**Product**
An indoor delivery robot for hotels. It carries room-service orders from the desk to the guest's door and returns alone.

**Why**
Night staff spend much of a shift on small deliveries. Hotels want these done without an escort.

**Goals**
- Carries 10 kg, in a box of 240 × 240 × 260 mm.
- Travels at 1.2 m/s and turns round inside a lift beside a guest.
- Opens for the guest by itself within 3 s, after a code or key card. Stays locked in transit and without power.
- Runs 8 hours on a charge at 24 V and an average of 60 W.

**Limits**
- At most 560 mm wide, 1,050 mm high and 60 kg empty, so that two people can lift it.
- Ramps of 12 degrees, lift gaps of 30 mm with a 5 mm step, and bevelled sills of 13 mm, the accessibility limit.
- Carpet and stone floors, spilled drinks, daily wiping.

**Safety**
- Finds its way round people, bags and furniture.
- Stops within 0.5 m from full speed, also when power fails, and holds on the ramp.
- A press of 15 N by a foot or a bag on the floor, from any side, stops travel towards it.
- The door presses with no more than 10 N at its free edge.
- An emergency stop works with a flat hand.
- Staff can push a dead robot away.

**Must fit**
- The existing charging dock: two sprung fingers on the centre line, 64 and 86 mm above the floor, 29 V and 5 A, with an infrared beacon at about 150 mm.
- An A4 hotel notice.

**Service**
- Battery, computer and main navigation sensor are changed on site with hand tools, the body staying on.

**Business**
- 2,000 a year for three years.
- Build cost under 2,500 euros, tooling spread over those three years.

**Design reasoning**

**What the ramp and the floor ask**

I take 50 kg empty, so 60 kg loaded. A 12 degree ramp pulls with 60 × 9.81 × sin 12° = 122 N. On a 165 mm wheel that is 10.1 N m for both wheels together. Full speed is about 140 rpm. A dead stop from 1.2 m/s in 0.5 m needs 1.44 m/s², or 86 N. The ramp therefore sizes both motors and brakes.

**Turning in a lift**

The base is round, with two driven wheels on its centre line and a castor in front and behind. Driven wheels at the back with one castor would be simpler. But an axle 150 mm behind the centre of a 504 mm body sweeps a circle of about 800 mm. On the centre line it turns in a circle of about 540 mm, set by the corners of the body's rear panel.

**Keeping the driven wheels on the floor**

Four wheels on one rigid plate fail at the foot of the ramp. The castors touch 156 mm ahead of the axle and 196 mm behind it. With the axle at the foot, the front castor stands 33 mm up and the driven wheels hang about 18 mm clear.

Separately sprung wheels would reach down, but lose load just where grip is needed. I choose a rocker: a 6 mm steel plate that carries both motors and the front castor. The chassis rests on its two pivots, 80 mm ahead of the axle, and on the rear castor. The rocker swings 9 degrees nose up and 8 down, onto rubber buffers.

A body on a pivot can nod. Two sprung plungers, 85 mm ahead of the pivot, catch it after 1 mm. Each is preloaded 5 mm at 8.3 N/mm, so together they give 2 × 41 × 0.085 = 7 N m. A hydraulic damper slows the rest. Stiffer springs would unload the tyres at the foot of a ramp.

**Wheel drive**

Hub motors need no gearbox, belt or separate bearings, which serves the cost aim. Each gives 6 N m rated and 15 peak, so two give 12 N m against the 10.1 needed. A spring-applied 6 N m brake sits on each. Together they hold 12 / 0.0825 = 145 N, more than the ramp's 122 N.

Each axle's flats are squeezed against the rocker by a milled aluminium block with four M6 screws. Peak torque twists the rocker's 70 × 6 mm arm with 3 × 15,000 / (70 × 6²) = 18 MPa. Half of 60 kg on the wheel, 71 mm further out, bends it with 6 × 294 × 71 / (70 × 6²) = 50 MPa. On an even floor both are little for S235 steel. A switch releases the brakes electrically. With no supply, a latching lever on each is reached under the skirt.

**Frame and skin**

The frame is a stack of laser-cut plates on turned posts and sawn uprights. It needs no press tools, and changes cost nothing in tooling. A welded frame would need jigs and straightening. Base plate and deck are 4 mm steel. The deck is bent at every sill, because the front body risers stand 70 mm from the nearest post. The four uprights are aluminium, 20 mm square and 495 mm long. Steel ones would add about 4 kg.

The shells are injection moulded, most of them in ABS. The cap and the skirts with their covers are PC-ABS, the skirts because they are knocked. Thermoforming has cheaper tools, but bosses, slotted tabs and seam fingers would become separate glued pieces on every robot. Over 6,000 robots the moulds serve the cost aim better. The waist and door lenses are symmetrical, so one mould each serves both sides.

**The compartment and its door**

A moulded tub, 286 × 310 mm at its mouth and 280 deep, stands between the uprights. A washable tray lines its floor. The tray's inside is 270 mm wide at its narrow end.

A sliding door would need somewhere to go, and a 316 mm door would cover the flanks where the side scanners sit. A hinged door needs only space in front. Its pivot hides just behind the seam. A 40 mm wide gearbox on that axis would break through the front skin, so the motor stands 110 mm further in. It drives through a crank, link and hinge arm that form a parallelogram. The link stays at least 40 degrees from dead centre through the 100 degree swing.

The worm motor could press hard. A slip hub set to 1.5 N m limits the free edge, 300 mm from the hinge, to 5 N. A spring-shot bolt locks the door and needs power only to open.

**Seeing and being touched**

A lidar looks through a slot 301 to 323 mm above the floor, with a view of about 275 degrees. It misses what lies lower or higher. A depth camera over the door is tilted 30 degrees down and sees the floor from 0.6 m ahead. A scanner in each side pod sweeps an upright plane.

Nearer than that, two ribbon switches run round the base under the rub strips. They close at 10 N and stop travel in their direction. They end a push but do not soften a blow.

**Power, stop and cables**

The pack holds 24 × 25 = 600 Wh. Eight hours at 60 W take 480 Wh. It lies low in the base, behind a front hatch. The rear carries two nickel-plated brass contacts at the dock's heights and an infrared receiver behind a dark window.

Two stop buttons, one on the back and one on the cap, have all their contacts in series. Either cuts the drive relay, servo torque, brake supply, door motor and latch. The computer stays on.

The main cables climb behind the slot's back wall, in the lidar's blind sector, then behind the tub to the cap. Plates have rubber grommets. The motor cables leave slack for the rocker. Leads in the cap have spare length, so it can be lifted while plugged.

**Assembly and service**

Base plate, posts and rocker come first, then motors, servo drive and deck. The two skirts slide on from front and rear. The body frame follows with door drive, flanks, tub, top plate and cap, then door and rear panel. Lidar, battery and computer go in last, through the base openings, so they also come out there. The lidar leaves by the battery hatch, which means taking the pack out first.

**Check against the brief**

- **Size:** met, 504 mm over the rub strips, 554 mm with the foam (limit 560), and 989 mm high over the stop button on the cap (limit 1,050).
- **Mass:** 50 kg is an estimate, to be weighed.
- **Box:** met for 240 × 240 × 260 mm. The tray is 270 mm wide at its narrow end and 274 mm deep, with over 290 mm of height, and the open door leaves more than 270 mm. Carrying 10 kg over sills is to be tested.
- **Speed and turning:** met, 1.2 m/s and a turning circle of about 540 mm, 554 mm with the foam, which is then its own width.
- **Ramp:** torque suffices on hard floors. The 23 N to spare may not roll it on carpet, so the motors' heat above rated torque is to be worked out. The brakes hold only 145 / 122 = 1.2 times the pull, too little in hand. Grip is missed on wet stone and to be tested on dry: standing nose down needs an estimated friction of 0.63, and creeping through the foot of the ramp or braking on the way down about 0.8. Wet stone gives less, so both castors need spring-applied brakes with hand releases, which lock wheel and swivel: with every wheel held, tan 12° = 0.21 is enough. Whether wet stone gives that, and enough to climb on the driven wheels alone, is to be tested, and the front brake's fit under the pack is to be shown. The controller takes the foot rolling. The front skirt clears the foot of the ramp by only about 5 mm.
- **Lift gap and sill:** to be tested. A 63 mm castor sinks 3.8 mm into a 30 mm gap. Creeping over a 13 mm sill needs an estimated friction near 0.9, so the controller takes it rolling, at about 0.4 m/s. Base and body plates are then near their limit, so it slows to that for every threshold. Their fatigue and the rocker's must be worked out, and the plates thickened if they fall short.
- **Stopping:** 145 N stops 60 kg in 0.30 m on the level, if the tyres grip. The 0.20 m left gives the brakes 0.17 s to bite, which is to be measured. On a 12 degree descent only 23 N of that is left to slow it, so the controller holds it to 0.6 m/s on the way down, to stop within 0.5 m. That leaves too little in hand, so the castors' brakes must add force without tipping the robot. To be tested on polished stone.
- **Running time:** 8 hours leave a fifth of the pack, to be tested.
- **Door:** met, 2.2 s of the 3 with the bolt's stroke, and a steady 5 N of the 10, locked without power. The moving door's blow is to be measured, and the door slowed if that exceeds 10 N.
- **Guest's code or card:** met, by touch screen and card reader.
- **Touch:** met at the strips, 38 to 54 mm up, with 10 N of the 15. A press higher on the skirt is not felt. A low object closer than 0.6 m is felt, not seen. The need is missed in a turn: the rear panel's corners, 445 mm up, swing 17 mm outside the strips and can press on a tall bag unfelt. Foam 25 mm thick must bring the strips further out and soften a blow, which makes width and turning circle 554 mm and moves the charge contacts out. Brass blocks 25 mm longer would stand only 1 mm behind the strip and take a shin's press before the foam lets it close, so contacts that give way with the foam and still meet the dock have to be worked out. Near people the controller makes it creep at 0.2 m/s, to stop 8 mm after the brakes bite, and wait until they are clear before it takes a sill or ramp. Each tenth of a second before the bite adds 20 mm. Whether the foam gives that much, and the strips on it still close below 15 N, is to be tested, as is creeping over a lift's gap and step beside a guest. Finding the way round people and bags is to be tested.
- **Emergency stop:** to be tested with users. The rear button sits 369 mm up, so an adult must stoop to it. A second, in series, therefore stands on the cap, its head 989 mm up.
- **Pushing a dead robot:** the switch frees the driven wheels while the pack has charge, and must free the castors' brakes too. The push needed on carpet isn't shown yet. Reaching the levers under the skirt is to be tested.
- **Spills and wiping:** to be tested. The tub is closed and the switch recess drains outward. The cap's speaker and microphone holes face up and need a membrane, which the model lacks.
- **Dock and notice:** contact heights met, 64 and 86 mm, docking to be tested. The notice field, 238 × 432 mm, takes A4, 210 × 297 mm.
- **Service:** met, through hatch and rear panel of the base.
- **Cost:** not costed. Quotes and the moulds' share are to be added up against 2,500 euros. Hub motors, untooled plates, moulded shells and shared lenses serve it.

One weakness remains from the soft plungers: a steady push of a little over 50 N at the cap, by estimate, slowly nods the body onto its buffers. That helps grip on ramps, but with its mass over the axle 490 × 0.122 / 0.95 = 63 N there, aimed between front castor and driven wheel, tips the empty robot. On the ramp less is enough. So the damper must lock at every standstill and the base needs a wider footing. Castors and wheels already fill the skirt, so fixed feet between them must pass sills and catch a tilt, as far as a lean test on the ramp asks.

None of this is in the model yet. Wider footing, castor brakes, damper lock, foam, the charge contacts that give way with it and the cap's membrane hold up its release.

design.py (build123d, millimetres) builds the pieces and their assembly, and ends with product, the parts list, where each made piece names the folder of its shop programs. Its other words: bodies: what moves as one, the first standing still; joins: how the copies of a body hold; joints: a tree, each at 0 in the pose drawn; stops: copies that meet at the end of a range; loops: pins that close a linkage; followers: pushed along until they touch; rolls: how it runs on the floor; springs: their two ends; cables: drawn only; order: each copy with the way it comes from, and how far; show: about six seconds of the product at work; along: threaded on before the wire is fixed; bends: pressed aside as the other moves; carries: the load of its use; yearly: how many are made in a year; spec: the ratings, loads, sizes and flows of such a product; drives: what moves each axis; tools: tool points with their payload. Part 1 of 5:

FILE: design.py
"""Hotel delivery robot. Its front is -x and its left side -y."""

import math
from functools import cache
from typing import NamedTuple

from build123d import *


WALL = 3  # all large shells
SEAM = 0.6
DRAFT_ANGLE = 0.6
DRAFT = math.tan(math.radians(DRAFT_ANGLE))
FAR = 300  # past the outside of every shell
SIDES = (-1, 1)
CLEAR = {3: 3.4, 4: 4.5, 5: 5.5, 6: 6.6}  # ISO 273 medium
PITCH = {3: 0.5, 4: 0.7, 5: 0.8, 6: 1, 10: 1.5}
CLINCH = {3: 4.2, 4: 5.4, 5: 6.4, 6: 8.7}  # holes of self-clinching nuts, for sheet thinner than its screw
BUSH_PRESS = 0.08  # oversize of a plain bush in its H7 seat
BOSS_D, PILOT_D, TAPPING_CLEAR = 8.4, 3.3, 4.8  # for ST4.2 screws
INSERT_BOSS_D, INSERT_BORE = 9.4, 5.08  # drafted 5.0 hole of an M4 heat-set insert, whose knurl melts in beyond it
TAB_W, TAB_SEAT = 20, 2.4  # slotted tabs that tie shells to plates
RIB_T, RIB_H = 1.4, 7  # ribs and gussets behind the shells, at their tips
DOWEL_D, DOWEL_L, DOWEL_OUT, DOWEL_DEPTH = 5, 12, 3, 10  # ISO 2338 m6, in holes reamed H7
DIAMOND_D, DIAMOND_L, DIAMOND_LAND, DIAMOND_ANGLE = 4.94, 4, 1.5, 60  # head of a diamond pin
DIAMOND_PRESS = 0.02  # oversize of its r6 shank, which must not turn in the H7 hole
UP, DOWN, FRONT, REAR, LEFT, RIGHT = (Vector(v) for v in ((0, 0, 1), (0, 0, -1), (-1, 0, 0), (1, 0, 0), (0, -1, 0), (0, 1, 0)))


def both_sides(points):
    return [(x, side * y) for x, y in points for side in SIDES]


def grid(x, y, along, across):
    return [(x + i * along / 2, y + j * across / 2) for i in SIDES for j in SIDES]


# Base
BASE_R, SHOULDER_R = 250, 235
SKIRT_Z, TAPER_Z, SKIRT_TOP, SHOULDER_Z = 30, 240, 290, 340
RUB_Z, RUB_H, RUB_T, RUB_SUNK = 38, 16, 1, 0.6
TOUCH_T, TOUCH_LEAD_Z = 1.5, 48  # ribbon switch under each rub strip
SLOT_FLOOR, SLOT_CEILING, SLOT_END, SLOT_R, SLOT_BLEND = 301, 323, 55, 10, 2
HATCH_W, HATCH_Z = 172, 110
LEDGE_W, LEDGE_T, LEDGE_PLAY, TONGUE_Y, TONGUE_W = 4, 2, 0.2, 35, 20  # seat and toes of the battery hatch
FINGER_ZS, FINGER_L = (70, 170, 270), 8  # lock the skirt's halves together
PLUG_Y, PLUG_Z, PLUG_D, HATCH_SEAT = 77, 280, 10, -217
SERVICE_W, SERVICE_Z, SERVICE_TOP = 292, 105, 280
LOCK_Z, LOCK_SEAT, LOCK_FACE = 119, 230, 249
MAGNET_Y, MAGNET_Z, MAGNET_SEAT, MAGNET_D, MAGNET_H = 110, 266, 205, 10, 3
DOCK_W, DOCK_H, DOCK_Z = 134, 30, 153
CONTACT_W, CONTACT_H, CONTACT_L, CONTACT_ZS = 30, 8, 17, (64, 86)
CARRIER_X, CARRIER_Y, CARRIER_Z, CARRIER_T = 234, 28, 75, 4
FLAP_CORNERS, FLAP_PROUD = [(58, 291), (45, 333)], 1
WELL_WALL, WELL_PLAY, FLAP_NECK, FLAP_BEAD = 2, 0.8, 2.6, 0.5  # the well behind the flap; its back and the flap's neck are set in from the opening
LIDAR_X, LIDAR_W, LIDAR_H = -200, 60, 56
LIDAR_PLAY, LIDAR_SCREW_Y, LIDAR_DROP = 0.2, 44, 33  # it is lowered through a notch in the deck and leaves by the battery hatch
FLOOR_LIGHT_Z, FLOOR_LIGHT_ARC = 33, 160
FLOOR_LEAD_D, FLOOR_LEAD_R, FLOOR_LEAD_BEARING, FLOOR_CLIP_ZS = 2.5, 242, -41, (95, 215)  # the skirts' leads rise clear of the wheel wells

# Body: height, reach to the front and to the rear, half width, squareness in front and behind, crown of the front
WAIST_Z, LIGHT_H = 631, 22
LOWER_ROWS = [
    (320, 244, 236, 238, 1.85, 1.92, 0),
    (350, 228, 231, 230, 2.1, 2.05, 0),
    (385, 213, 226, 222, 2.5, 2.22, 1),
    (425, 202, 219, 213, 3.2, 2.5, 2),
    (470, 196, 211, 204, 4, 2.9, 3),
    (520, 192, 203, 195, 5.2, 3.5, 4),
    (575, 188, 193, 186, 7, 4.5, 4),
    (610, 186, 187, 181, 8.2, 5.4, 4),
    (WAIST_Z, 185, 184, 178, 9, 6, 4),
]
WAIST_ROW, TOP_ROW = LOWER_ROWS[-1], (950, 185, 198, 194, 9, 6.5, 4)
QUARTER = (0, 8, 16, 23, 30, 36, 41, 45, 49, 54, 60, 67, 74, 82)  # bearings of an outline's points
FRONT_X = -WAIST_ROW[1]
FLANK_LEAN = math.atan2(TOP_ROW[3] - WAIST_ROW[3], TOP_ROW[0] - WAIST_Z)
LIGHT_Z0, LIGHT_Z1 = WAIST_Z - LIGHT_H / 2, WAIST_Z + LIGHT_H / 2
CHANNEL_DEPTH, CHANNEL_BACK, LENS_T, TAPE_W, TAPE_T = 5, 7.5, 2, 10, 2
DOOR_HALF, DOOR_Z, DOOR_GAP, SILL_HALF = 158, 362, 3, 145  # the gap lets the hinged edge swing past the flank
DOOR_TOP = [(DOOR_HALF, 843), (66, 857), (54, 839.5), (6, 848)]  # its corner swings clear under the flank
DOORWAY_TOP = [(DOOR_HALF + DOOR_GAP, 848.5), (64, 861.5)]
BEZEL_EDGE = [(6, 850), (53, 841.8), (63.4, 857), (63.4, 875)]
CAMERA_WINDOW_EDGE = [(6, 853.5), (51, 845.7), (59.5, 858), (61, 865.3)]
BEZEL_T, BEZEL_FOOT, CAMERA_Z = 4, (-164, 48), 859.5
HEADER_RIB_Z, HEADER_REST = 863.5, (-176.8, 858)  # behind the strip over the door
CAMERA_BACK, CAMERA_TILT = (-155.5, 0, 868.5), 30  # it sees the floor from 0.6 m ahead
BADGE_EDGE = [(10, -24), (45, -13), (45, 13), (10, 24)]
BADGE_HALF, BADGE_PROUD = BADGE_EDGE[1][0], 1.8
WAIST_LEAD_X, DOOR_LEAD_YS = 60, (100, 55, -55)
PANEL_HALF, PANEL_Z, PANEL_TOP_X, PANEL_LEAN = 145, 425, 198, 3.5
FIELD_W, FIELD_H, FIELD_TOP, FIELD_DEPTH = 250, 444, 29, 5
BACK_HALF, BACK_Z = 141.5, 432  # opening behind the rear panel
PANEL_SCREW_X, PANEL_SCREW_ZS, RAIL_Y = 200, (445, 746), 141
STOP_CORNERS, STOP_PROUD, STOP_EDGE_R = [(46, 341.5), (27, 413)], (9, 15), 3  # proud at its foot and at its top
FINGER_NOTCH_D, FINGER_NOTCH_Z = 36, 402
PULL_TAB_D, PULL_W, PULL_H, PULL_Z = 32, 20, 16, 401
SWITCH_X, STOP_Z = 197, 369
BUTTON_D, BUTTON_RISE, BUTTON_HEAD, BUTTON_DEEP, BUTTON_TRAVEL = 40, 39, 19, 47, 5
BOOT_WALL, BOOT_GRIP, BOOT_BEAD = 2, 0.4, 2.5
BOOT_X = SWITCH_X + BUTTON_RISE - BUTTON_HEAD - BOOT_BEAD

# Pods
POD_X, POD_Z, POD_ROOT_R, POD_R, POD_H, POD_WALL = -9, 798, 63, 47, 48, 2.5
POD_FLARE, POD_SPLAY = 13, (1, 6)  # radius at the root; degrees by which the rear and the front side open upward
ROOF_ROOT, ROOF_KNEE, ROOF_SLOPE = 90, 42, 16
POD_SLOT = (20, 42, 22)  # from and to above the flank, top edge above the pod's centre
POD_STRUT = 4  # closes the slot at the bottom
POD_LENS = [(-39, 48), (37, 69.8), (37, 87.8), (-39, 66)]
POD_BOSSES = [(-33, 30), (31, 42)]
SCANNER_UP, SCANNER_PITCH, POD_CABLE = 3, 28, (0, 36)

# Cap
RIM_Z, RIM_KINK, CAP_Z, CAP_KINK, CAP_SLOPE = 922, 68, 950, 86, 12.5
EAVES_HALF = 211
REAR_ROOF = ((-400, 157), (-460, 205), 25, 41, 104)  # plateau and eaves from and to, drop, corner of the eaves, half the plateau
FRONT_ROOF = ((-196, 300), (-299, 380), 20, 32, 112)
SCREEN_W, SCREEN_H, SCREEN_DOWN = 200, 126, 114
SPEAKER_X, SPEAKER_Y, SPEAKER_PITCH = 113, 137, 9
SPEAKER_D, SPEAKER_H = 57, 8
MIC_PITCH, READER_L, READER_W = 32, 55, 46
DISC_X, DISC_D, DISC_SUNK, INLAY_T = 119, 54, 1.6, 1
CAP_STOP_Y = 68  # the second stop button stands between disc and right speaker
CAP_POSTS = [(-163, 80, 20), (168, 95, 70)]  # x, y, length of the standoff

# Frame
BASE_PLATE_Z, BASE_PLATE_T, PLATE_R = 116, 4, 238
DECK_Z, DECK_T = 244, 4  # the body rocks on the deck at every sill, and its front risers stand between the posts
BODY_PLATE_Z, TOP_PLATE_Z, PLATE_T = 345, 843, 3
BASE_TOP, DECK_TOP = BASE_PLATE_Z + BASE_PLATE_T, DECK_Z + DECK_T
BODY_TOP, FRAME_TOP = BODY_PLATE_Z + PLATE_T, TOP_PLATE_Z + PLATE_T
POST_D, POST_AT, RISER_AT = 20, [(-125, 135), (125, 135)], [(-60, 110), (130, 100)]
UPRIGHT_W, UPRIGHT_XS, UPRIGHT_Y = 20, (-124, 95), 157
LOWER_SCREW_ZS, UPPER_SCREW_ZS = (445, 570), (735, 812)
SKIRT_TAB, SILL_TAB = (138, 178), (-178, 100)
TRAY_POST_AT, SHOULDER_BOSS_AT = [(-110, 100), (30, 170)], [(-170, 50), (20, 185)]
SHEET_T, FOOT_L, FOOT_HOLE = 2, 24, 16  # brackets: foot and its screw, from the outside of the leg
SPIGOT_D, SPIGOT_L, POST_THREAD = 9, 2.5, 15
POSTS, RISERS = both_sides(POST_AT), both_sides(RISER_AT)
UPRIGHTS = both_sides([(x, UPRIGHT_Y) for x in UPRIGHT_XS])
UPRIGHT_SINK_D, UPRIGHT_SINK, UPRIGHT_DOWEL = 9, 5, Vector(5.5, -5.5)
UPRIGHT_DOWELS = [Vector(x, y) + UPRIGHT_DOWEL * math.copysign(1, y) for x, y in UPRIGHTS]
TAB_END = 7  # of the plate, past a tab's screw
BODY_PLATE_R = 224
RAIL_X, RAIL_W, RAIL_SCREW_YS = 162, 20, (113, 125)
LANE_X, TRUNK_X, TRUNK_Y, GROMMET_HOLE = 66, 160, -45, 20
BASE_GROMMETS = both_sides([(72, 52)])
DECK_GROMMETS = [(LANE_X, TRUNK_Y), (LANE_X, 0), (LANE_X, 45), (LANE_X, 90), (-140, -12), (LANE_X, -90)]
BODY_GROMMETS = [(LANE_X, TRUNK_Y), (LANE_X, 0), (146, -68)]
TOP_GROMMETS = [(TRUNK_X, TRUNK_Y)]
GROMMET_BORE, MOTOR_CABLE, TRUNK_D, TIE_ZS = 15, 6, 14.4, (520, 730)

# Wheels and suspension
WHEEL_D, WHEEL_W, TRACK = 165, 46, 390
AXLE_Z, AXLE_D, AXLE_FLATS, AXLE_END = WHEEL_D / 2, 17, 15, 125
RIM_R, MAGNET_R, STATOR_R, STACK, BEARING_D, BEARING_W, BEARING_IN = 66, 60, 56, 24, 35, 10, 11
BRAKE_D, BRAKE_L, WELL_L = 104, 17, WHEEL_D + 23
LEVER_L, LEVER_T, LEVER_THROW = 44, 3, 30  # each brake's hand release
ROCKER_Z, ROCKER_T, ROCKER_SWING = AXLE_Z + AXLE_FLATS / 2, 6, (-8, 9)  # over the crest and through the foot of a 12 degree ramp
ROCKER_TOP = ROCKER_Z + ROCKER_T
ROCKER_EDGE = [(-210, 37), (-173, 37), (-173, 124), (-35, 124), (-35, 165), (35, 165)]
NOSE_WINDOW_X, NOSE_WINDOW_W = -176, 82  # the rocker's nose and its screws rise into this gap in base plate and battery gate
CLAMP_L, CLAMP_W, CLAMP_H, CLAMP_Y, CLAMP_GAP, CLAMP_PITCH = 50, 38, 24, 146, 0.2, (30, 22)
PIVOT_X, PIVOT_Y, PIVOT_Z, PIVOT_D, PIVOT_L, PIVOT_BUSH_D = -80, 122, 150, 12, 20, 14
BLOCK_L, BLOCK_W, BLOCK_CROWN, BLOCK_LEAD, BLOCK_PITCH, BLOCK_THREAD, DOWEL_PITCH = 50, 20, 14, 1, 18, 14, 38
HANGER_W, HANGER_H, BLOCK_H = 17.4, PIVOT_Z + BLOCK_CROWN - BASE_TOP, PIVOT_Z + BLOCK_CROWN - ROCKER_TOP
BLOCK_Y, HANGER_Y = PIVOT_Y - BLOCK_W / 2, PIVOT_Y + PIVOT_L / 2
BLOCK_SCREWS, HANGER_SCREWS = (grid(PIVOT_X, 0, BLOCK_PITCH, 2 * y) for y in (BLOCK_Y, HANGER_Y))
BLOCK_DOWELS, HANGER_DOWELS = (grid(PIVOT_X, 0, DOWEL_PITCH, 2 * y) for y in (BLOCK_Y, HANGER_Y))  # round dowels in front, diamond pins behind
CLAMP_SCREWS = [at for side in SIDES for at in grid(0, side * CLAMP_Y, *CLAMP_PITCH)]
BUFFER_D, BUFFER_H, BUFFER_REACH = 25, 10, (50, 59)  # ahead of the pivot and behind it; each gives 1 mm under 275 N
BUFFERS = both_sides([(PIVOT_X + end * reach, 72) for end, reach in zip(SIDES, BUFFER_REACH)])
# The body stands on the pivot and the rear castor. Two sprung plungers ahead of the pivot catch a nod with 7 N m, and 2 N m more for each degree; a damper slows it both ways.
# Stiffer springs would take the tyres' grip at the foot of a ramp. On an even floor the plungers' collars rest on the base plate, and their noses stand just clear of the rocker
SPRING_X, SPRING_Y, SPRING_D, SPRING_WIRE, SPRING_COILS, SPRING_FITTED, SPRING_FREE = -165, 114, 22, 2.5, 6.5, 44, 49  # 8.3 N/mm
SPRINGS = both_sides([(SPRING_X, SPRING_Y)])
PLUNGER_BORE, STEM_BORE, PLUNGER_PLAY, PLUNGER_TIP, PLUNGER_GAP, PLUNGER_TRAVEL, SEAT_D, SEAT_T = 16, 12, 0.2, 6, 1, 17, 24, 3
BRIDGE_Z, BRIDGE_HALF, BRIDGE_W, BRIDGE_PITCH = BASE_TOP + SEAT_T + SPRING_FITTED, 17, 26, 60
BRIDGE_SCREWS = [(x, y + side * BRIDGE_PITCH / 2) for x, y in SPRINGS for side in SIDES]
DAMPER_X, DAMPER_D, DAMPER_ROD_D, DAMPER_OPEN, DAMPER_STROKE, DAMPER_BODY = 5, 15, 6, 145, 40, 70
EYE_D, EYE_W, EYE_NECK, EYE_PIN_D, EYE_PIN_L = 12, 9.8, 16, 6, 10
LUG_Y, LUG_L, LUG_W, LUG_PITCH, LUG_EYE = 110, 40, 20, 26, 12  # the damper's lugs, one on the rocker and one under the deck
LUG_SCREWS = [(DAMPER_X + side * LUG_PITCH / 2, LUG_Y) for side in SIDES]
DAMPER_EYES = [Vector(DAMPER_X, LUG_Y + (LUG_W + EYE_PIN_L) / 2, z) for z in (ROCKER_TOP + LUG_EYE, DECK_Z - LUG_EYE)]
DAMPER_OUT = DAMPER_OPEN - (DAMPER_EYES[1] - DAMPER_EYES[0]).length
CASTOR_X, CASTOR_D, CASTOR_W, CASTOR_TRAIL, CASTOR_HUB = 176, 63, 22, 20, 26
CASTOR_PLATE, CASTOR_PITCH = (66, 72, 2.5), (50, 56)
CASTOR_BRACKET_SCREWS = grid(CASTOR_X, 0, 40, 160)

# Battery bay and deck
BATTERY_X, BATTERY_L, BATTERY_W, BATTERY_H = -85, 240, 150, 90
BATTERY_PLUG, GAUGE_PLUG = (-175, 52, 222), (-175, -64, 222)
COVER_X, COVER_L, COVER_Z = -70, 160, 213.5
PAD_SIZE, PAD_SQUEEZED, BATTERY_STOP_H = (40, 16, 5), 3.5, 30  # the pack slides in freely and meets the pad in its last 1.5 mm
STOP_XS = (BATTERY_X - BATTERY_L / 2, BATTERY_X + BATTERY_L / 2 + PAD_SQUEEZED)
COVER_HALF = BATTERY_W / 2 + 1
COVER_SCREWS = grid(COVER_X, 0, 120, 2 * COVER_HALF + 28)
STOP_SCREW, STOP_PITCHES, STOP_SETTING = 18, (108, 44), 3  # of the gate in front and the stop behind
STOP_SCREWS = both_sides([(x + end * STOP_SCREW, pitch / 2) for x, end, pitch in zip(STOP_XS, SIDES, STOP_PITCHES)])
LIDAR_SCREWS = both_sides([(LIDAR_X, LIDAR_SCREW_Y)])
DRIVE_X, SHELF_X, SHELF_L, SHELF_HALF, SHELF_Z, SHELF_FOOT = 150, 138, 90, 85, 163, 27
SHELF_SCREWS = grid(SHELF_X, 0, 60, 2 * (SHELF_HALF + SHELF_FOOT - TAB_END))
ARCH_Y, ARCH_W, ARCH_ZS = 88, 20, (290, 328)  # the switch bracket straddles the power board
NECK_HALF, NECK_PLAY, NECK_HOOK = 58, 1.3, 9  # its neck stands in a slot of the body plate
DOCK_SCREWS, SWITCH_SCREWS = both_sides([(LOCK_SEAT - 18, 30)]), both_sides([(SWITCH_X - SHEET_T + FOOT_HOLE, ARCH_Y)])
ANGLE_W, ANGLE_H, ANGLE_SCREWS = 20, 40, (FOOT_HOLE, FOOT_HOLE + 14)
ANGLE_AT = [Location((x, y, DECK_TOP), 180 * (x > 0)) for x, y in both_sides([(HATCH_SEAT, PLUG_Y), (MAGNET_SEAT, MAGNET_Y)])]
ANGLE_FEET = [tuple((at * Pos(x, 0)).position)[:2] for at in ANGLE_AT for x in ANGLE_SCREWS]
MAIN_SWITCH_Y, RELEASE_Y, JACK_Y, MAIN_SWITCH_Z = -28, 0, 28, 314
WELL_SCREWS = [(side * 45, 301) for side in SIDES]
CONTACT_PITCH, CONTACT_THREAD, TERMINAL_T, TERMINAL_L = 18, 8, 0.8, 16
SLEEVE_D, SLEEVE_L, WAVE_WASHER_T = 6, 5, 0.5

# Door mechanism: crank, link and hinge arm form a parallelogram
DOOR_SWING, THROW, THROW_ANGLE, LINK_L, LINK_ANGLE = 100, 60, -45, 110, -5
HINGE = Vector(-168, 142)  # close behind the seam, which opens to less than 8 mm
CRANK = HINGE + Vector(LINK_L, 0).rotate(Axis.Z, LINK_ANGLE)
ARM_PIN, CRANK_PIN = (centre + Vector(THROW, 0).rotate(Axis.Z, THROW_ANGLE) for centre in (HINGE, CRANK))
HINGE_D, HINGE_BUSH_D, COLLAR_D, COLLAR_L, JOURNAL_L, HINGE_THREAD, EAR_R = 6, 8, 12, 17, 6, 11, 7
ARM_T, END_PLAY, ARM_KNEE = 4, 1, (22, -55)
ARM_ZS = (BODY_TOP + COLLAR_L + 1, TOP_PLATE_Z - COLLAR_L - END_PLAY - 1 - ARM_T)
ARM_TOP = ARM_ZS[0] + ARM_T
DOOR_BACK, BAR_W, BAR_T, BAR_Y, BAR_PITCH, BAR_THREAD, BAR_SCREW_ZS = -157, 45, 10, 30, 26, 11, (445, 797)
BAR_HOLE = 4.8  # ISO 273 coarse, for the scatter of the moulded door's inserts
BAR_ENDS = [(DOOR_BACK + BAR_T / 2, BAR_Y + side * BAR_PITCH / 2) for side in SIDES]
BAR_SCREWS = [(y, z) for _, y in BAR_ENDS for z in BAR_SCREW_ZS]
INNER_SKIN = (-156, 108, 385, 818)  # from and to in y and z
INNER_SCREWS = [(y, z) for y, heights in ((-135, (445, 570, 700)), (85, (445, 680, 797))) for z in heights]
KEEPER_Y, KEEPER_W, DOOR_BUFFER_D = -118, 34, 15
KEEPER_SCREWS = [(KEEPER_Y + side * 10, 808) for side in SIDES]
BOLT_X, BOLT_Z, BOLT_W, BOLT_TIP, BOLT_TRAVEL, BOLT_PLAY = -116, 828, 10, -108, 10, 1.5
BOLT_RAMP, BOLT_TAIL_D, BOLT_TAIL_L = (9, 8), 4, 36
CRANK_T, CRANK_HUB, SHAFT_D, SHAFT_FLAT = 6, 12.5, 8, 3
SLIP_SEAT_D, SLIP_FLANGE, SLIP_THREAD = 14, 8, 9
SET_SCREW_Z = CRANK_T + SLIP_FLANGE / 2
CRANK_FLANK = math.degrees(math.acos((CRANK_HUB - EAR_R) / THROW))  # bearing of the normal of its straight edge
CRANK_STOP_D, CRANK_STOP_L, CRANK_STOP_REACH = 16, ARM_TOP - 1 - BODY_TOP, 54
CRANK_STOP_OFF = CRANK_HUB - (CRANK_HUB - EAR_R) * CRANK_STOP_REACH / THROW + CRANK_STOP_D / 2
CRANK_STOP = CRANK + (REAR * CRANK_STOP_REACH + (REAR * CRANK_STOP_OFF).rotate(Axis.Z, -CRANK_FLANK)).rotate(Axis.Z, THROW_ANGLE - DOOR_SWING)
SENSE_R, SENSE_LEAD = 36, 12  # at each end of its swing the crank covers a little over half a switch's face
SENSE_ANGLES = (THROW_ANGLE + SENSE_LEAD, THROW_ANGLE - DOOR_SWING - SENSE_LEAD)
DOOR_LEAD_Z, DOOR_LEAD_WAY = 402, Vector(60, -42)  # of the door's cable, from the hinge
LINK_PLAY, LINK_BUSH_D, LINK_BUSH_FLANGE, LINK_BUSH_L = 0.2, 6.95, 11, 4.4
GEARBOX_Z, GEARBOX_PITCH, GEARBOX_MID = 382, (48, 30), 11
GEARBOX_SCREWS = grid(CRANK.X + GEARBOX_MID, CRANK.Y, *GEARBOX_PITCH)
MOUNT_LEG = CRANK.Y + 26
MOUNT_SCREWS = [(CRANK.X + GEARBOX_MID + side * 20, MOUNT_LEG + 18) for side in SIDES]

# Compartment and screen mount
LINER_X, LINER_Z = UPRIGHT_XS[0] - UPRIGHT_W / 2 - WALL, 623
LINER_DEPTH, LINER_W, LINER_H, LINER_R, LINER_DRAFT = 280, 286, 310, 8, 1  # at the mouth; 281 x 302 over the tray's middle
LINER_RISE = math.tan(math.radians(LINER_DRAFT))
FLOOR_AT = Location((LINER_X + LINER_DEPTH / 2, 0, LINER_Z - LINER_H / 2 + LINER_RISE * LINER_DEPTH / 2), (0, -LINER_DRAFT, 0))
FLOOR_TRAY_H, FLOOR_TRAY_PLAY = 14, 1
LINER_FLANGE, LINER_SCREW_Y, LINER_SCREW_ZS = (159.5, 395, 815), 152.5, (459, 787)
BEARER_X = UPRIGHT_XS[1] - UPRIGHT_W / 2 - PLATE_T
DISPLAY_DEPTH, VESA, SADDLE_LEGS = 24, 75, (-74, 44)
SADDLE_SCREWS = both_sides([(SADDLE_LEGS[0] - 14, 35), (SADDLE_LEGS[1] + 14, 35)])
CAMERA_SCREWS = both_sides([(-122, 20)])

# Boards, and their sockets from each board's centre
BOARD_T, BOARD_LIFT, TRAY_LIFT = 1.6, 8, SLOT_FLOOR - WALL - DECK_TOP
POWER_AT, POWER_SIZE = Vector(150, 0, DECK_TOP + BOARD_LIFT), (130, 150)
POWER_SOCKETS = {
    "battery": (2, 27), "drive": (-8, 58), "dock": (24, -66), "jack": (15, 5), "stop": (8, -14), "switch": (8, -26), "enable": (-58, 35), "signals": (-58, 54),
    "computer": (-58, 22), "router": (-58, 11), "lidar": (-58, -22), "front light": (-48, -68), "rear light": (-36, -68), "door": (-11, -68), "display": (3, -68),
    "release": (-2, -10), "right brake": (-58, -36), "left brake": (-58, -48), "front touch": (-46, -57), "rear touch": (-32, -57),
}
MAIN_FUSE, FUSE_PEG_D, BOARD_HOLE = (56, 44), 2.4, 3.2
CONTROL_AT, CONTROL_SIZE = Vector(-10, -50, BODY_TOP + BOARD_LIFT), (100, 80)
CONTROL_SOCKETS = {
    "power": (43, -20), "can": (43, 0), "latch": (43, 19), "door light": (-33, 33), "open": (-19, 33), "shut": (-5, 33), "right pod": (9, 33),
    "right waist": (21, 33), "motor": (33, 33), "left pod": (9, -33), "left waist": (21, -33),
}
SOCKET_PITCH = {"switch": 5.5, "release": 3, "motor": 3.96}  # Mini-Fit Jr, Micro-Fit 3.0 and JST VH: each the only plug of its kind on its board
POWER_HOLES, CONTROL_HOLES = (grid(0, 0, w - 10, h - 10) for w, h in (POWER_SIZE, CONTROL_SIZE))
POWER_HOLES += [(x, 0) for x, _ in POWER_HOLES[::2]]
POWER_POSTS, CONTROL_POSTS = ([(at.X + x, at.Y + y) for x, y in holes] for at, holes in ((POWER_AT, POWER_HOLES), (CONTROL_AT, CONTROL_HOLES)))


# ---------------------------------------------------------------- shared forms


def symmetric(half):
    """A closed outline from the corners of its right half, listed upward."""
    return [*half, *[(-u, v) for u, v in reversed(half)]]


def slab(x0=-FAR, x1=FAR, y0=-FAR, y1=FAR, z0=0, z1=1000):
    return Solid.make_box(x1 - x0, y1 - y0, z1 - z0, Plane((x0, y0, z0)))


def rounded(corners, radius, grow=0):
    with BuildSketch() as shape:
        Polygon(*corners, align=None)
        if radius:
            fillet(shape.vertices(), radius)
        if grow:
            offset(amount=grow)
    return shape.face()


def prism_x(half, radius, x0, x1, grow=0):
    """A symmetric outline in y and z, drawn out along x."""
    return Solid.extrude(Plane.YZ.offset(x0) * rounded(symmetric(half), radius, grow), (x1 - x0, 0, 0))


def pin(at, way, d, length):
    return Solid.make_cylinder(d / 2, length, Plane(at, z_dir=way))


def cone(at, way, d, length, slope):
    return Solid.make_cone(d / 2, d / 2 + slope * length, length, Plane(at, z_dir=way))


def boss(at, way, length, d=BOSS_D, bore=PILOT_D):
    """A cored boss that widens from its seat toward the wall."""
    return cone(at, way, d, length, DRAFT).cut(cone(at, way, bore, min(length, 10 * bore), -DRAFT))


def insert_boss(at, way, length):
    return boss(at, way, length, INSERT_BOSS_D, INSERT_BORE)


def rib(at, way, across, width, length, t=RIB_T):
    """A flat rib that thickens from its tip toward the wall."""
    return Solid.extrude_taper(Plane(at, across, way) * Face.make_rect(width, t), Vector(way) * length, -DRAFT_ANGLE)


def gussets(at, way, length):
    """Two gussets above and below a boss, which spread toward the wall."""
    tip, root = (Plane(Vector(at) + way * s, UP, way) * Wire.make_rect(BOSS_D - 3 + s, RIB_T + 2 * DRAFT * s) for s in (2, length))
    return Solid.make_loft([tip, root], ruled=True).cut(pin(at, way, BOSS_D - 2, length)).solids()


def tab(x, y, z, up=1, width=TAB_W):
    """A tab that lies on a plate at height z and runs outward along x; its slot for an M4 screw opens inward."""
    out, nose, reach = math.copysign(1, x), 8, 80
    with BuildPart() as lug:
        with BuildSketch(Plane((x - out * nose, y, z + up * TAB_SEAT / 2), (0, 1, 0), (out, 0, 0))):
            Rectangle(width, TAB_SEAT - 2 * DRAFT * (nose + 4))
        extrude(amount=reach, taper=-DRAFT_ANGLE)
        with BuildSketch(Plane.XY.offset(z)):
            with Locations((x, y)):
                Circle(CLEAR[4] / 2)
                with Locations((-out * nose, 0)):
                    Trapezoid(CLEAR[4] + 0.6, 2 * nose, 90 - math.degrees(math.atan(0.35 / 2 / nose)), rotation=-90 * out)
        extrude(amount=2 * TAB_SEAT, both=True, mode=Mode.SUBTRACT)
    return lug.part


def base_radius(z):
    return BASE_R - (BASE_R - SHOULDER_R) * max(z - TAPER_Z, 0) / (SHOULDER_Z - TAPER_Z)


@cache
def base_body(inset=0):
    top = SHOULDER_Z + 50
    with BuildPart() as drum:
        with BuildSketch(Plane.YZ):
            Polygon((0, -20), *[(base_radius(z) - inset, z) for z in (-20, TAPER_Z, top)], (0, top), align=None)
        revolve(axis=Axis.Z)
    return drum.part


def plan_point(row, bearing):
    z, front, rear, half, n_front, n_rear, crown = row
    c, s = math.cos(math.radians(bearing)), math.sin(math.radians(bearing))
    n = n_rear if c > 0 else n_front
    r = (abs(c) ** n + abs(s) ** n) ** (-1 / n)
    return Vector(r * c * (rear if c > 0 else front - crown * (r * s) ** 2), r * s * half, z)


def outline(point, inset, z):
    """The closed curve through point(bearing), set in by inset, at height z."""
    bearings = [quadrant + b for quadrant in (0, 90, 180, 270) for b in QUARTER]
    points = [point(b) + Vector(0, 0, 1).cross(point(b + 0.01) - point(b - 0.01)).normalized() * inset for b in bearings]
    return Wire([Edge.make_spline([Vector(p.X, p.Y, z) for p in points], periodic=True, parameters=[*bearings, 360])])


def row_outline(row, inset, z=None):
    return outline(lambda bearing: plan_point(row, bearing), inset, row[0] if z is None else z)


@cache
def lower_body(inset=0):
    return Solid.make_loft([row_outline(row, inset) for row in LOWER_ROWS])


@cache
def upper_body(inset=0):
    return Solid.make_loft([row_outline(row, inset) for row in (WAIST_ROW, TOP_ROW)], ruled=True)


@cache
def waist(inset, z0, z1):
    return Solid.make_loft([row_outline(WAIST_ROW, inset, z) for z in (z0, z1)], ruled=True)


@cache
def lower_shell(draft=0):
    """The body's skin up to the waist, where it steps in to form the light channel; the step falls to the left by draft."""
    over_step, over_hollow = (slab(z0=z).rotate(Axis((0, -BACK_HALF, z), REAR), draft) for z in (LIGHT_Z0, LIGHT_Z0 - 2.5))
    with BuildPart() as shell:
        add(lower_body())
        add([slab(z1=SHOULDER_Z + SEAM), over_step], mode=Mode.SUBTRACT)
        add(waist(CHANNEL_DEPTH, LIGHT_Z0 - 1, LIGHT_Z1 + 1))
        add(lower_body(WALL).cut(over_hollow), mode=Mode.SUBTRACT)
        add(waist(CHANNEL_BACK, LIGHT_Z0 - 10, LIGHT_Z1 + 10), mode=Mode.SUBTRACT)
    return shell.part


def rim_z(x):
    return RIM_Z - max(RIM_KINK - x, 0) * math.tan(math.radians(CAP_SLOPE))


def under_rim(lift=0):
    corners = [(-FAR, 0), (FAR, 0), *[(x, rim_z(x) + lift) for x in (FAR, RIM_KINK, -FAR)]]
    return Solid.extrude(Plane.XZ.offset(FAR) * rounded(corners, 0), (0, 2 * FAR, 0))


def door_opening():
    return prism_x([(DOOR_HALF + DOOR_GAP, DOOR_Z - DOOR_GAP), *DOORWAY_TOP], 4, -FAR, -145)


def doorway():
    """What the flanks leave open in front, for the door, the sill and the camera bezel."""
    with BuildPart() as opening:
        add(door_opening())
        add(slab(x1=-145, y0=-SILL_HALF - SEAM, y1=SILL_HALF + SEAM))
    return opening.part


def back_opening():
    return slab(x0=140, y0=-BACK_HALF, y1=BACK_HALF, z0=BACK_Z)


def stop_notch():
    """Room for the stop cover, and for the round tab at its top."""
    (y0, z0), (y1, z1) = STOP_CORNERS
    notch = prism_x([(2 * y0 - y1, 2 * z0 - z1), (y1, z1)], 14, SWITCH_X, FAR, grow=1)
    return notch.fuse(pin((SWITCH_X, 0, FINGER_NOTCH_Z), REAR, FINGER_NOTCH_D, FAR - SWITCH_X))


def flank_bosses(heights):
    places = [(x, -UPRIGHT_Y - UPRIGHT_W / 2, z) for x in UPRIGHT_XS for z in heights]
    return [boss(at, LEFT, 45).fuse(*gussets(at, LEFT, 45)) for at in places]


def within(body, features):
    """Those parts of bosses and tabs that lie inside a body."""
    return (body & Compound(features)).solids()


# The left flank's flat, where the pod sits: x rearward, y up, z outward
POD_PLANE = Plane(
    (POD_X, -WAIST_ROW[3] - (POD_Z - WAIST_Z) * math.tan(FLANK_LEAN), POD_Z),
    (1, 0, 0),
    (0, -math.cos(FLANK_LEAN), -math.sin(FLANK_LEAN)),
)


def on_pod(side, x, y, z=0):
    """A point of the left (-1) or the right (1) pod, in the robot's frame."""
    p = POD_PLANE.from_local_coords((x, y, z))
    return Vector(p.X, -side * p.Y, p.Z)


@cache
def pod_roof(inset=0):
    """All that lies under a pod's sloping roof."""
    run = (ROOF_ROOT - ROOF_KNEE) / POD_H
    root, top = ROOF_ROOT - inset * math.hypot(1, run), POD_H + 0.3 - inset
    with BuildPart() as roof:
        with BuildSketch(Plane.YZ.rotated((0, 0, ROOF_SLOPE))) as side:
            Polygon((-120, -10), (root + 10 * run, -10), (root - top * run, top), (-120, top), align=None)
            fillet(side.vertices().group_by(Axis.Y)[-1].sort_by(Axis.X)[-1], 14 - inset)
        extrude(amount=150, both=True)
    return roof.part


@cache
def pod_body(inset=0):
    """A U-shaped bulge that flares into the flank."""
    rear, front = POD_SPLAY
    lip, flare = 1.5, POD_FLARE + inset
    with BuildSketch(Plane.XZ.rotated((0, 0, 180 + front))) as side:
        Polygon((0, -5), (POD_ROOT_R - inset, -5), (POD_ROOT_R - inset, lip - inset), (POD_ROOT_R - flare - 1 - inset / 20, lip - inset), (POD_R - inset, POD_H - inset), (0, POD_H - inset), align=None)
        fillet(side.vertices().sort_by_distance((POD_R, POD_H))[0], 4.5 - inset)
        fillet(side.vertices().sort_by_distance((POD_ROOT_R - flare, lip))[0], POD_FLARE)
    first = side.sketch.face()
    last = first.rotate(Axis.Z, 180 - front - rear)
    ways = [Vector(0, 140, 0).rotate(Axis.Z, a) for a in (front, -rear)]
    with BuildPart() as bulge:
        revolve(first, Axis.Z, 180 - front - rear)
        add([Solid.extrude(face, way) for face, way in zip((first, last), ways)])
        with BuildSketch(Plane.XY.offset(-5)):
            Polygon((0, 0), *[(w.X, w.Y) for w in reversed(ways)], align=None)
        extrude(amount=POD_H - inset + 5)
        add(pod_roof(inset), mode=Mode.INTERSECT)
    return bulge.part


def pod_strut():
    return slab(-POD_STRUT / 2, POD_STRUT / 2, y1=0)


def pod_slot():
    low, high, top = POD_SLOT
    corners = [(-120, low - 1.4), (top, low), (top, high), (-120, high + 1.4)]
    return Solid.extrude(Plane.YZ.offset(-75) * rounded(corners, 5), (150, 0, 0))


def pod_window(grow=0):
    return Solid.extrude(rounded(POD_LENS, 2.5, grow), (0, 0, 2 * POD_H))


SLOPE_PLANE = Plane((CAP_KINK, 0, CAP_Z)).rotated((0, -CAP_SLOPE, 0))
SCREEN_PLANE = SLOPE_PLANE.shift_origin(SLOPE_PLANE.from_local_coords((-SCREEN_DOWN, 0, 0)))


def facet(plane, roof, x, y):
    """The plane of a side facet of the cap, at a point of it."""
    fall = roof[2] / (EAVES_HALF - roof[4])
    return Plane(plane.location * Location((x, y, -fall * (abs(y) - roof[4])), (-math.copysign(math.degrees(math.atan(fall)), y), 0, 0)))


SPEAKER_PLANES = [facet(Plane.XY.offset(CAP_Z), REAR_ROOF, SPEAKER_X, side * SPEAKER_Y) for side in SIDES]
READER_PLANE = facet(SLOPE_PLANE, FRONT_ROOF, -110, -149)
BROW_FALL = FRONT_ROOF[2] / (FRONT_ROOF[0][0] - FRONT_ROOF[1][0])
MIC_PLANE = Plane(SLOPE_PLANE.location * Location((FRONT_ROOF[0][0] - 32, 0, -32 * BROW_FALL), (0, -math.degrees(math.atan(BROW_FALL)), 0)))


@cache
def hip_roof(roof):
    (a0, a1), (b0, b1), drop, corner, plateau = roof
    levels = ((-drop - 150, b0, b1, EAVES_HALF, corner), (-drop, b0, b1, EAVES_HALF, corner), (0, a0, a1, plateau, 10))
    points = [(x, y, z) for z, x0, x1, half, cut in levels for x, y in both_sides([(x0, half - cut), (x0 + cut, half), (x1 - cut, half), (x1, half - cut)])]
    with BuildPart() as hip:
        ConvexPolyhedron(points)
        fillet(hip.edges().group_by(Axis.Z)[-1], 25)
    return hip.part


def rim_point(bearing):
    low, high = plan_point(WAIST_ROW, bearing), plan_point(TOP_ROW, bearing)
    return low + (high - low) * ((rim_z(high.X) - low.Z) / (high.Z - low.Z))


@cache
def cap_body(inset=0):
    """The rim, drawn upward and closed by a level and a sloping hipped roof."""
    with BuildPart() as crown:
        add(Solid.make_loft([outline(rim_point, inset - 0.6 + DRAFT * (z - RIM_Z), z) for z in (FRAME_TOP, CAP_Z + 10)], ruled=True))
        for plane, roof in ((Plane.XY.offset(CAP_Z), REAR_ROOF), (SLOPE_PLANE, FRONT_ROOF)):
            add(Pos(0, 0, -inset) * plane.location * hip_roof(roof), mode=Mode.INTERSECT)
    return crown.part


# The rear panel's face: x across, y up from its top edge, z outward
PANEL_PLANE = Plane((PANEL_TOP_X, 0, RIM_Z), (0, 1, 0), (math.cos(math.radians(PANEL_LEAN)), 0, math.sin(math.radians(PANEL_LEAN))))


@cache
def panel_body(inset=0):
    """The wedge on the back, with its sunk poster field."""
    with BuildPart() as wedge:
        with BuildSketch(Plane.YZ.offset(150)):
            add(rounded(symmetric([(PANEL_HALF, PANEL_Z), (PANEL_HALF, 1000)]), 20, 1 - inset))
        extrude(amount=90, taper=1)
        split(bisect_by=PANEL_PLANE.offset(-inset), keep=Keep.BOTTOM)
        for depth, grow in ((-1, 1.2), (FIELD_DEPTH, -6)):
            with BuildSketch(PANEL_PLANE.offset(-inset - depth)):
                with Locations((0, -FIELD_TOP - FIELD_H / 2)):
                    RectangleRounded(FIELD_W + 2 * grow + 0.7 * inset, FIELD_H + 2 * grow + 0.7 * inset, 9 + grow)
        loft(ruled=True, mode=Mode.SUBTRACT)
    return wedge.part


@cache
def stop_body(inset=0):
    with BuildPart() as boot:
        with BuildSketch(Plane.YZ.offset(SWITCH_X)) as edge:
            Polygon(*symmetric(STOP_CORNERS), align=None)
            fillet(edge.vertices().group_by(Axis.Y)[-1], 14)
            fillet(edge.vertices().group_by(Axis.Y)[0], 4)
            with Locations((0, FINGER_NOTCH_Z)):
                Circle(PULL_TAB_D / 2)
            fillet(edge.vertices().sort_by_distance((0, FINGER_NOTCH_Z))[:2], 4)
            offset(amount=0.5 - inset)
        extrude(amount=60, taper=1)
        with BuildSketch(Plane.YZ):
            low, high = LOWER_ROWS[0], LOWER_ROWS[3]
            Polygon((0, low[0]), *[(row[2] + proud - inset, row[0]) for row, proud in zip((low, high), STOP_PROUD)], (0, high[0]), align=None)
        revolve(axis=Axis.Z, mode=Mode.INTERSECT)
        fillet(boot.faces().sort_by(Axis.X)[-1].edges(), STOP_EDGE_R - inset)
    return boot.part


def well_body(inset=0):
    """The room behind the switch flap, from the switch bracket out past the skirt."""
    back = Plane.YZ.offset(SWITCH_X + inset) * rounded(symmetric(FLAP_CORNERS), 4, -WELL_PLAY - inset)
    with BuildPart() as room:
        extrude(back, BASE_R - SWITCH_X, REAR, taper=-DRAFT_ANGLE)
    return room.part


def hatch_outline(grow=0):
    return prism_x([(HATCH_W / 2, HATCH_Z), (HATCH_W / 2, SHOULDER_Z)], 12, -FAR, -100, grow)


def hatch_tongues():
    return [slab(-FAR, -100, y - TONGUE_W / 2, y + TONGUE_W / 2, HATCH_Z - LEDGE_W - 1, HATCH_Z + LEDGE_T) for y in (-TONGUE_Y, TONGUE_Y)]


def behind_wall(start):
    """The layer behind the base's wall in which ledge and tongues lie."""
    return base_body(start).cut(base_body(WALL + LEDGE_PLAY + LEDGE_T))


def service_outline(grow=0):
    return prism_x([(SERVICE_W / 2, SERVICE_Z), (SERVICE_W / 2, SERVICE_TOP)], 14, 100, FAR, grow)


def dock_outline(grow=0):
    return prism_x([(DOCK_W / 2, DOCK_Z - DOCK_H / 2), (DOCK_W / 2, DOCK_Z + DOCK_H / 2)], 4, 100, FAR, grow)


def slot_ends():
    corners = [(-50, SLOT_FLOOR), (SLOT_END, SLOT_FLOOR), (SLOT_END, SLOT_CEILING), (-50, SLOT_CEILING)]
    return Solid.extrude(Plane.XZ.offset(FAR) * rounded(corners, SLOT_R), (0, 2 * FAR, 0))


def skirt_lead(out, aside=0):
    """Where the front (-1) or the rear (1) skirt's leads rise; aside: -1 the floor tape's, 1 the touch strip's."""
    at = Vector(FLOOR_LEAD_R, aside * FLOOR_LEAD_D / 2).rotate(Axis.Z, FLOOR_LEAD_BEARING)
    return Vector(out * at.X, at.Y)

def skirt_half(out, top):
    """Half of the base's wall, grooved for the touch strip. Its ribbed tabs slide onto base plate and deck, and its fingers behind the other half."""
    x, y = SKIRT_TAB
    tabs = [(side * y, z, up) for side in SIDES for z, up in ((BASE_PLATE_Z, -1), (DECK_TOP, 1))]
    cheeks = [(out * (x - 6), y + edge * (TAB_W / 2 - RIB_T), z + up * (TAB_SEAT / 2 + RIB_H / 2)) for y, z, up in tabs for edge in SIDES]
    fingers = [rib((-out * FINGER_L, side * (base_radius(z) - WALL / 2 - RIB_H / 2), z + out * RIB_T), REAR * out, RIGHT, RIB_H, 80) for side in SIDES for z in FINGER_ZS]
    with BuildPart() as half:
        add(base_body())
        add(base_body(WALL), mode=Mode.SUBTRACT)
        with BuildSketch(Plane.YZ):
            with Locations((BASE_R, RUB_Z + RUB_H / 2)):
                Rectangle(2 * RUB_SUNK, RUB_H + SEAM)
        revolve(axis=Axis.Z, mode=Mode.SUBTRACT)
        add(cone(skirt_lead(out, 1) + UP * TOUCH_LEAD_Z, REAR * out, 6, 25, DRAFT), mode=Mode.SUBTRACT)
        add(within(base_body(WALL - 0.5), fingers))
        add(slab(*sorted((out * SEAM / 2, out * FAR)), z0=SKIRT_Z, z1=top), mode=Mode.INTERSECT)
        add(within(base_body(WALL + LEDGE_PLAY), fingers))
        add(within(base_body(WALL / 3), [tab(out * x, *at) for at in tabs]))
        add(within(base_body(WALL / 2), [rib(at, REAR * out, UP, RIB_H, 60) for at in cheeks]))
    return half.part


# ---------------------------------------------------------------- shells of the base


def make_front_skirt():
    """The hatch lies on a ledge along each side and round each lower corner."""
    with BuildPart() as skirt:
        add(skirt_half(-1, SKIRT_TOP))
        for side in SIDES:
            zone = slab(-FAR, 0, *sorted((side * (TONGUE_Y + TONGUE_W), side * FAR)), z1=PLUG_Z - PLUG_D)
            add(behind_wall(WALL / 2) & (hatch_outline(LEDGE_W) & zone))
        add([hatch_outline(SEAM).cut(base_body(WALL + LEDGE_PLAY)), hatch_outline(-LEDGE_W)], mode=Mode.SUBTRACT)
    return skirt.part


def make_rear_skirt():
    with BuildPart() as skirt:
        add(skirt_half(1, SHOULDER_Z))
        add([slot_ends(), service_outline(SEAM), prism_x(FLAP_CORNERS, 4, 100, FAR)], mode=Mode.SUBTRACT)
        round_slot = skirt.edges().filter_by_position(Axis.X, SEAM, SLOT_END + 1).filter_by_position(Axis.Z, SLOT_FLOOR - 1, SLOT_CEILING + 1)
        fillet([edge for edge in round_slot if not base_body(WALL / 3).is_inside(edge @ 0.5)], SLOT_BLEND)
        with BuildSketch(Plane.YZ.offset(CARRIER_X)):
            with Locations(*[(0, z) for z in CONTACT_ZS]):
                RectangleRounded(CONTACT_W + 1.2, CONTACT_H + 1.2, 1)
        extrude(amount=20, mode=Mode.SUBTRACT)
        add(within(base_body(WALL / 3), [boss((CARRIER_X, side * CARRIER_Y, CARRIER_Z), (1, 0, 0), 20) for side in SIDES]))
    return skirt.part


def make_battery_hatch():
    """Its two tongues hook behind the skirt, and it swings shut on them."""
    seats = [Vector(HATCH_SEAT, side * PLUG_Y, PLUG_Z) for side in SIDES]
    with BuildPart() as hatch:
        add(base_body())
        add(base_body(WALL), mode=Mode.SUBTRACT)
        add(hatch_outline(), mode=Mode.INTERSECT)
        add(slab(z0=SKIRT_TOP), mode=Mode.SUBTRACT)
        add(within(behind_wall(WALL / 2) & hatch_outline(), hatch_tongues()))
        add(within(behind_wall(WALL + LEDGE_PLAY), hatch_tongues()))
        add(within(base_body(WALL / 3), [boss(seat, (-1, 0, 0), 25, PLUG_D + 4, CLEAR[4]) for seat in seats]))
        add([cone(seat + FRONT * WALL, FRONT, PLUG_D, 25, DRAFT) for seat in seats], mode=Mode.SUBTRACT)
    return hatch.part


PLUG_X = -math.sqrt(base_radius(PLUG_Z) ** 2 - PLUG_Y**2)
PLUG_FACE = Vector(PLUG_X, PLUG_Y, base_radius(PLUG_Z) * (BASE_R - SHOULDER_R) / (SHOULDER_Z - TAPER_Z)).normalized()


PLUG_BARB_Z = -3.4


def make_screw_plug():
    """Its slanted top lies flush with the hatch, and its barb grips the well."""
    r, low, high = PLUG_D / 2, PLUG_BARB_Z - 0.4, PLUG_BARB_Z + 0.4
    with BuildPart() as plug:
        with BuildSketch(Plane.XZ):
            Polygon((0, -5), (r - 0.4, -5), (r + 0.5, low), (r + 0.5, high), (r + 0.2, high), (r + 0.1, 5), (0, 5), align=None)
        revolve(axis=Axis.Z)
        split(bisect_by=Plane.XY.offset(0.3).rotated((0, PLUG_FACE.get_angle(FRONT), 0)), keep=Keep.BOTTOM)
        add(cone((0, 0, -5), UP, PLUG_D - 4, 2.8, -0.1), mode=Mode.SUBTRACT)
    return plug.part


def make_service_panel():
    magnets = [(MAGNET_SEAT, side * MAGNET_Y, MAGNET_Z) for side in SIDES]
    lock = (LOCK_SEAT, 0, LOCK_Z)
    with BuildPart() as panel:
        add(base_body())
        add(base_body(WALL), mode=Mode.SUBTRACT)
        add(service_outline(), mode=Mode.INTERSECT)
        add(dock_outline(), mode=Mode.SUBTRACT)
        add(within(base_body(WALL / 3), [boss(lock, (1, 0, 0), 25, 10, CLEAR[5]), *[boss(at, (1, 0, 0), 25, MAGNET_D + 3.4, MAGNET_D - 2) for at in magnets]]))
        add([pin(at, (1, 0, 0), MAGNET_D + 0.2, MAGNET_H) for at in magnets], mode=Mode.SUBTRACT)
        add(pin(lock, (1, 0, 0), CLEAR[5], 25), mode=Mode.SUBTRACT)
        add(pin((LOCK_FACE, 0, LOCK_Z), (1, 0, 0), 17, 5), mode=Mode.SUBTRACT)
    return panel.part


def make_dock_window():
    with BuildPart() as window:
        add(base_body(WALL) & dock_outline(4))  # flange for the glue
        add(base_body() & dock_outline(-0.2))
        add(base_body(WALL + 1.5), mode=Mode.SUBTRACT)
        add(base_body(LENS_T) & dock_outline(-0.2 - LENS_T), mode=Mode.SUBTRACT)
    return window.part


def make_switch_flap():
    """Its lip lies on the skirt, and its bead is squeezed into the well's mouth."""
    lip, neck, bead, hollow = (prism_x(FLAP_CORNERS, 4, 100, FAR, grow) for grow in (1.2, -FLAP_NECK, FLAP_BEAD - FLAP_NECK, -FLAP_NECK - 1.9))
    with BuildPart() as flap:
        add(base_body(-FLAP_PROUD).cut(base_body()) & lip)
        with BuildSketch(Plane.YZ.offset(base_radius(FLAP_CORNERS[0][1]) - 2)):  # nail nick
            with Locations((0, FLAP_CORNERS[0][1])):
                SlotOverall(32, 8)
        extrude(amount=10, mode=Mode.SUBTRACT)
        add([base_body() & neck, base_body(WALL + 0.2) & bead])
        add([base_body(WALL + 1.4), base_body(1.2) & hollow], mode=Mode.SUBTRACT)
    return flap.part


def make_switch_well():
    """Shuts switches and socket off from the power board below, and drains outward. Unscrewed, it bares the fuses."""
    with BuildPart() as well:
        add(well_body() & base_body(0.2))
        add(well_body(WELL_WALL), mode=Mode.SUBTRACT)
        with BuildSketch(Plane.YZ.offset(SWITCH_X)):
            with Locations((MAIN_SWITCH_Y, MAIN_SWITCH_Z), (RELEASE_Y, MAIN_SWITCH_Z)):
                RectangleRounded(22, 16, 0.5)
            with Locations((JACK_Y, MAIN_SWITCH_Z)):
                Circle(5.5)
            with Locations(*WELL_SCREWS):
                Circle(CLEAR[4] / 2)
        extrude(amount=WELL_WALL, mode=Mode.SUBTRACT)
    return well.part


def half_ring(outer, thickness, z, height, arc):
    with BuildPart() as ring:
        with BuildSketch(Plane.XZ.rotated((0, 0, -arc / 2))):
            with Locations((outer - thickness / 2, z + height / 2)):
                Rectangle(thickness, height)
        revolve(axis=Axis.Z, revolution_arc=arc)
    return ring.part


RUB_ARC = 179.6


def make_rub_strip():
    return half_ring(BASE_R - RUB_SUNK + TOUCH_T + RUB_T, RUB_T, 0, RUB_H, RUB_ARC)


def behind_seam(inside):
    """The rear skirt's room."""
    with BuildPart() as room:
        add(slab(x0=-SEAM / 2))
        add(inside, mode=Mode.SUBTRACT)
        add(slab(x0=SLOT_END + WALL))
    return room.part


def cove_core():
    """Cores out the slot's round end from below."""
    under = SLOT_FLOOR - WALL - 1
    section = rounded([(SLOT_END - 7, under), (SLOT_END + 0.4, under), (SLOT_END, under + 7)], 0)
    return Solid.extrude(Plane.XZ.offset(SHOULDER_R - 14) * section, RIGHT * 2 * (SHOULDER_R - 14))


def make_slot_tray():
    """Floor of the lidar slot, which sweeps up into its back wall."""
    foot, under = SKIRT_TOP + SEAM, SLOT_FLOOR - WALL
    inside = base_body(WALL + SEAM / 2) & pin((0, 0, 0), UP, 2 * (base_radius(SLOT_FLOOR - 1) - WALL - SEAM / 2), SHOULDER_Z)
    with BuildPart() as tray:
        with BuildSketch(Plane.XZ) as section:
            Polygon((0, under), (base_radius(under) - WALL, under), (base_radius(foot) - WALL, foot), (base_radius(foot), foot), (base_radius(SLOT_FLOOR), SLOT_FLOOR), (0, SLOT_FLOOR), align=None)
            fillet(section.vertices().sort_by_distance((base_radius(SLOT_FLOOR), SLOT_FLOOR))[0], 7)
            fillet(section.vertices().sort_by_distance((base_radius(under) - WALL, under))[0], 7 - WALL)
        revolve(axis=Axis.Z)
        with BuildSketch(Plane.XZ) as back:
            toe = SLOT_END - SLOT_R - 1
            Polygon((toe, SLOT_FLOOR), (toe, under), (SLOT_END + 2.6, under), (SLOT_END + 2.3, SLOT_CEILING - 0.3), (SLOT_END + 0.3, SLOT_CEILING - 0.3), (SLOT_END, SLOT_FLOOR), align=None)
            fillet(back.vertices().sort_by_distance((SLOT_END, SLOT_FLOOR))[0], SLOT_R)
        extrude(amount=SHOULDER_R, both=True)
        add([behind_seam(inside), cove_core()], mode=Mode.SUBTRACT)
        with BuildSketch(Plane.XY.offset(SLOT_FLOOR)):
            with Locations((LIDAR_X, 0)):
                RectangleRounded(LIDAR_W + 1.5, LIDAR_W + 1.5, 4)
            with Locations(*both_sides(RISER_AT[:1])):
                Circle(POST_D / 2 + 1)
            with Locations(*both_sides(TRAY_POST_AT)):
                Circle(CLEAR[3] / 2)
        extrude(amount=-2 * WALL, mode=Mode.SUBTRACT)
    return tray.part


def make_shoulder():
    """Ceiling of the lidar slot, and the ring above it."""
    floor = SLOT_CEILING + WALL
    with BuildPart() as shoulder:
        with BuildSketch(Plane.XZ) as section:
            Polygon((0, SLOT_CEILING), (base_radius(SLOT_CEILING), SLOT_CEILING), (SHOULDER_R, SHOULDER_Z), (SHOULDER_R - 1.6, SHOULDER_Z), (SHOULDER_R - 1.8, floor), (0, floor), align=None)
            chamfer(section.vertices().sort_by(Axis.X)[-1], 1.5)
        revolve(axis=Axis.Z)
        add(behind_seam(pin((0, 0, 0), UP, 2 * (SHOULDER_R - WALL) - 1, BODY_TOP)), mode=Mode.SUBTRACT)
        add([boss((x, y, BODY_PLATE_Z), (0, 0, -1), BODY_PLATE_Z - floor) for x, y in both_sides(SHOULDER_BOSS_AT)])
        with Locations(*[(x, y, floor) for x, y in both_sides(RISER_AT[:1])]):
            Hole(POST_D / 2 + 1)
    return shoulder.part


# ---------------------------------------------------------------- shells of the body


@cache
def make_left_lower_flank():
    with BuildPart() as flank:
        add(lower_shell(DRAFT_ANGLE))
        add(slab(y0=-SEAM / 2), mode=Mode.SUBTRACT)
        add([doorway(), back_opening(), stop_notch()], mode=Mode.SUBTRACT)
        add(within(lower_body(WALL / 3), flank_bosses(LOWER_SCREW_ZS)))
        add(pin((WAIST_LEAD_X, -UPRIGHT_Y, WAIST_Z), LEFT, 5, 30), mode=Mode.SUBTRACT)
    return flank.part


def mirrored(piece):
    with BuildPart() as twin:
        mirror(piece, Plane.XZ)
    return twin.part


def make_right_lower_flank():
    return mirrored(make_left_lower_flank())


SCANNER_HOLES = [(side * SCANNER_PITCH / 2, SCANNER_UP) for side in SIDES]


@cache
def make_left_upper_flank():
    holes = [*[(at, TAPPING_CLEAR) for at in POD_BOSSES], *[(at, 3.6) for at in SCANNER_HOLES], (POD_CABLE, 16)]
    with BuildPart() as flank:
        add(upper_body())
        add(under_rim(-SEAM / 2) & slab(y1=-SEAM / 2, z0=LIGHT_Z1), mode=Mode.INTERSECT)
        add(upper_body(WALL), mode=Mode.SUBTRACT)
        add([doorway(), back_opening()], mode=Mode.SUBTRACT)
        add(within(upper_body(WALL / 3), flank_bosses(UPPER_SCREW_ZS)))
        add(within(upper_body(WALL / 3), [rib((HEADER_REST[0], FINGER_L - SILL_HALF, HEADER_REST[1]), LEFT, UP, RIB_H, 40)]))  # backs the camera bezel's end
        add([cone(on_pod(-1, *at, -WALL / 2) + RIGHT * 4, LEFT, d, 8, DRAFT) for at, d in holes], mode=Mode.SUBTRACT)
    return flank.part


def make_right_upper_flank():
    return mirrored(make_left_upper_flank())


def make_sill():
    with BuildPart() as sill:
        add(lower_shell())
        add(slab(x1=0, y0=-SILL_HALF, y1=SILL_HALF, z1=DOOR_Z - DOOR_GAP), mode=Mode.INTERSECT)
        add(within(lower_body(WALL / 3), [tab(x, y, BODY_TOP) for x, y in both_sides([SILL_TAB])]))
    return sill.part
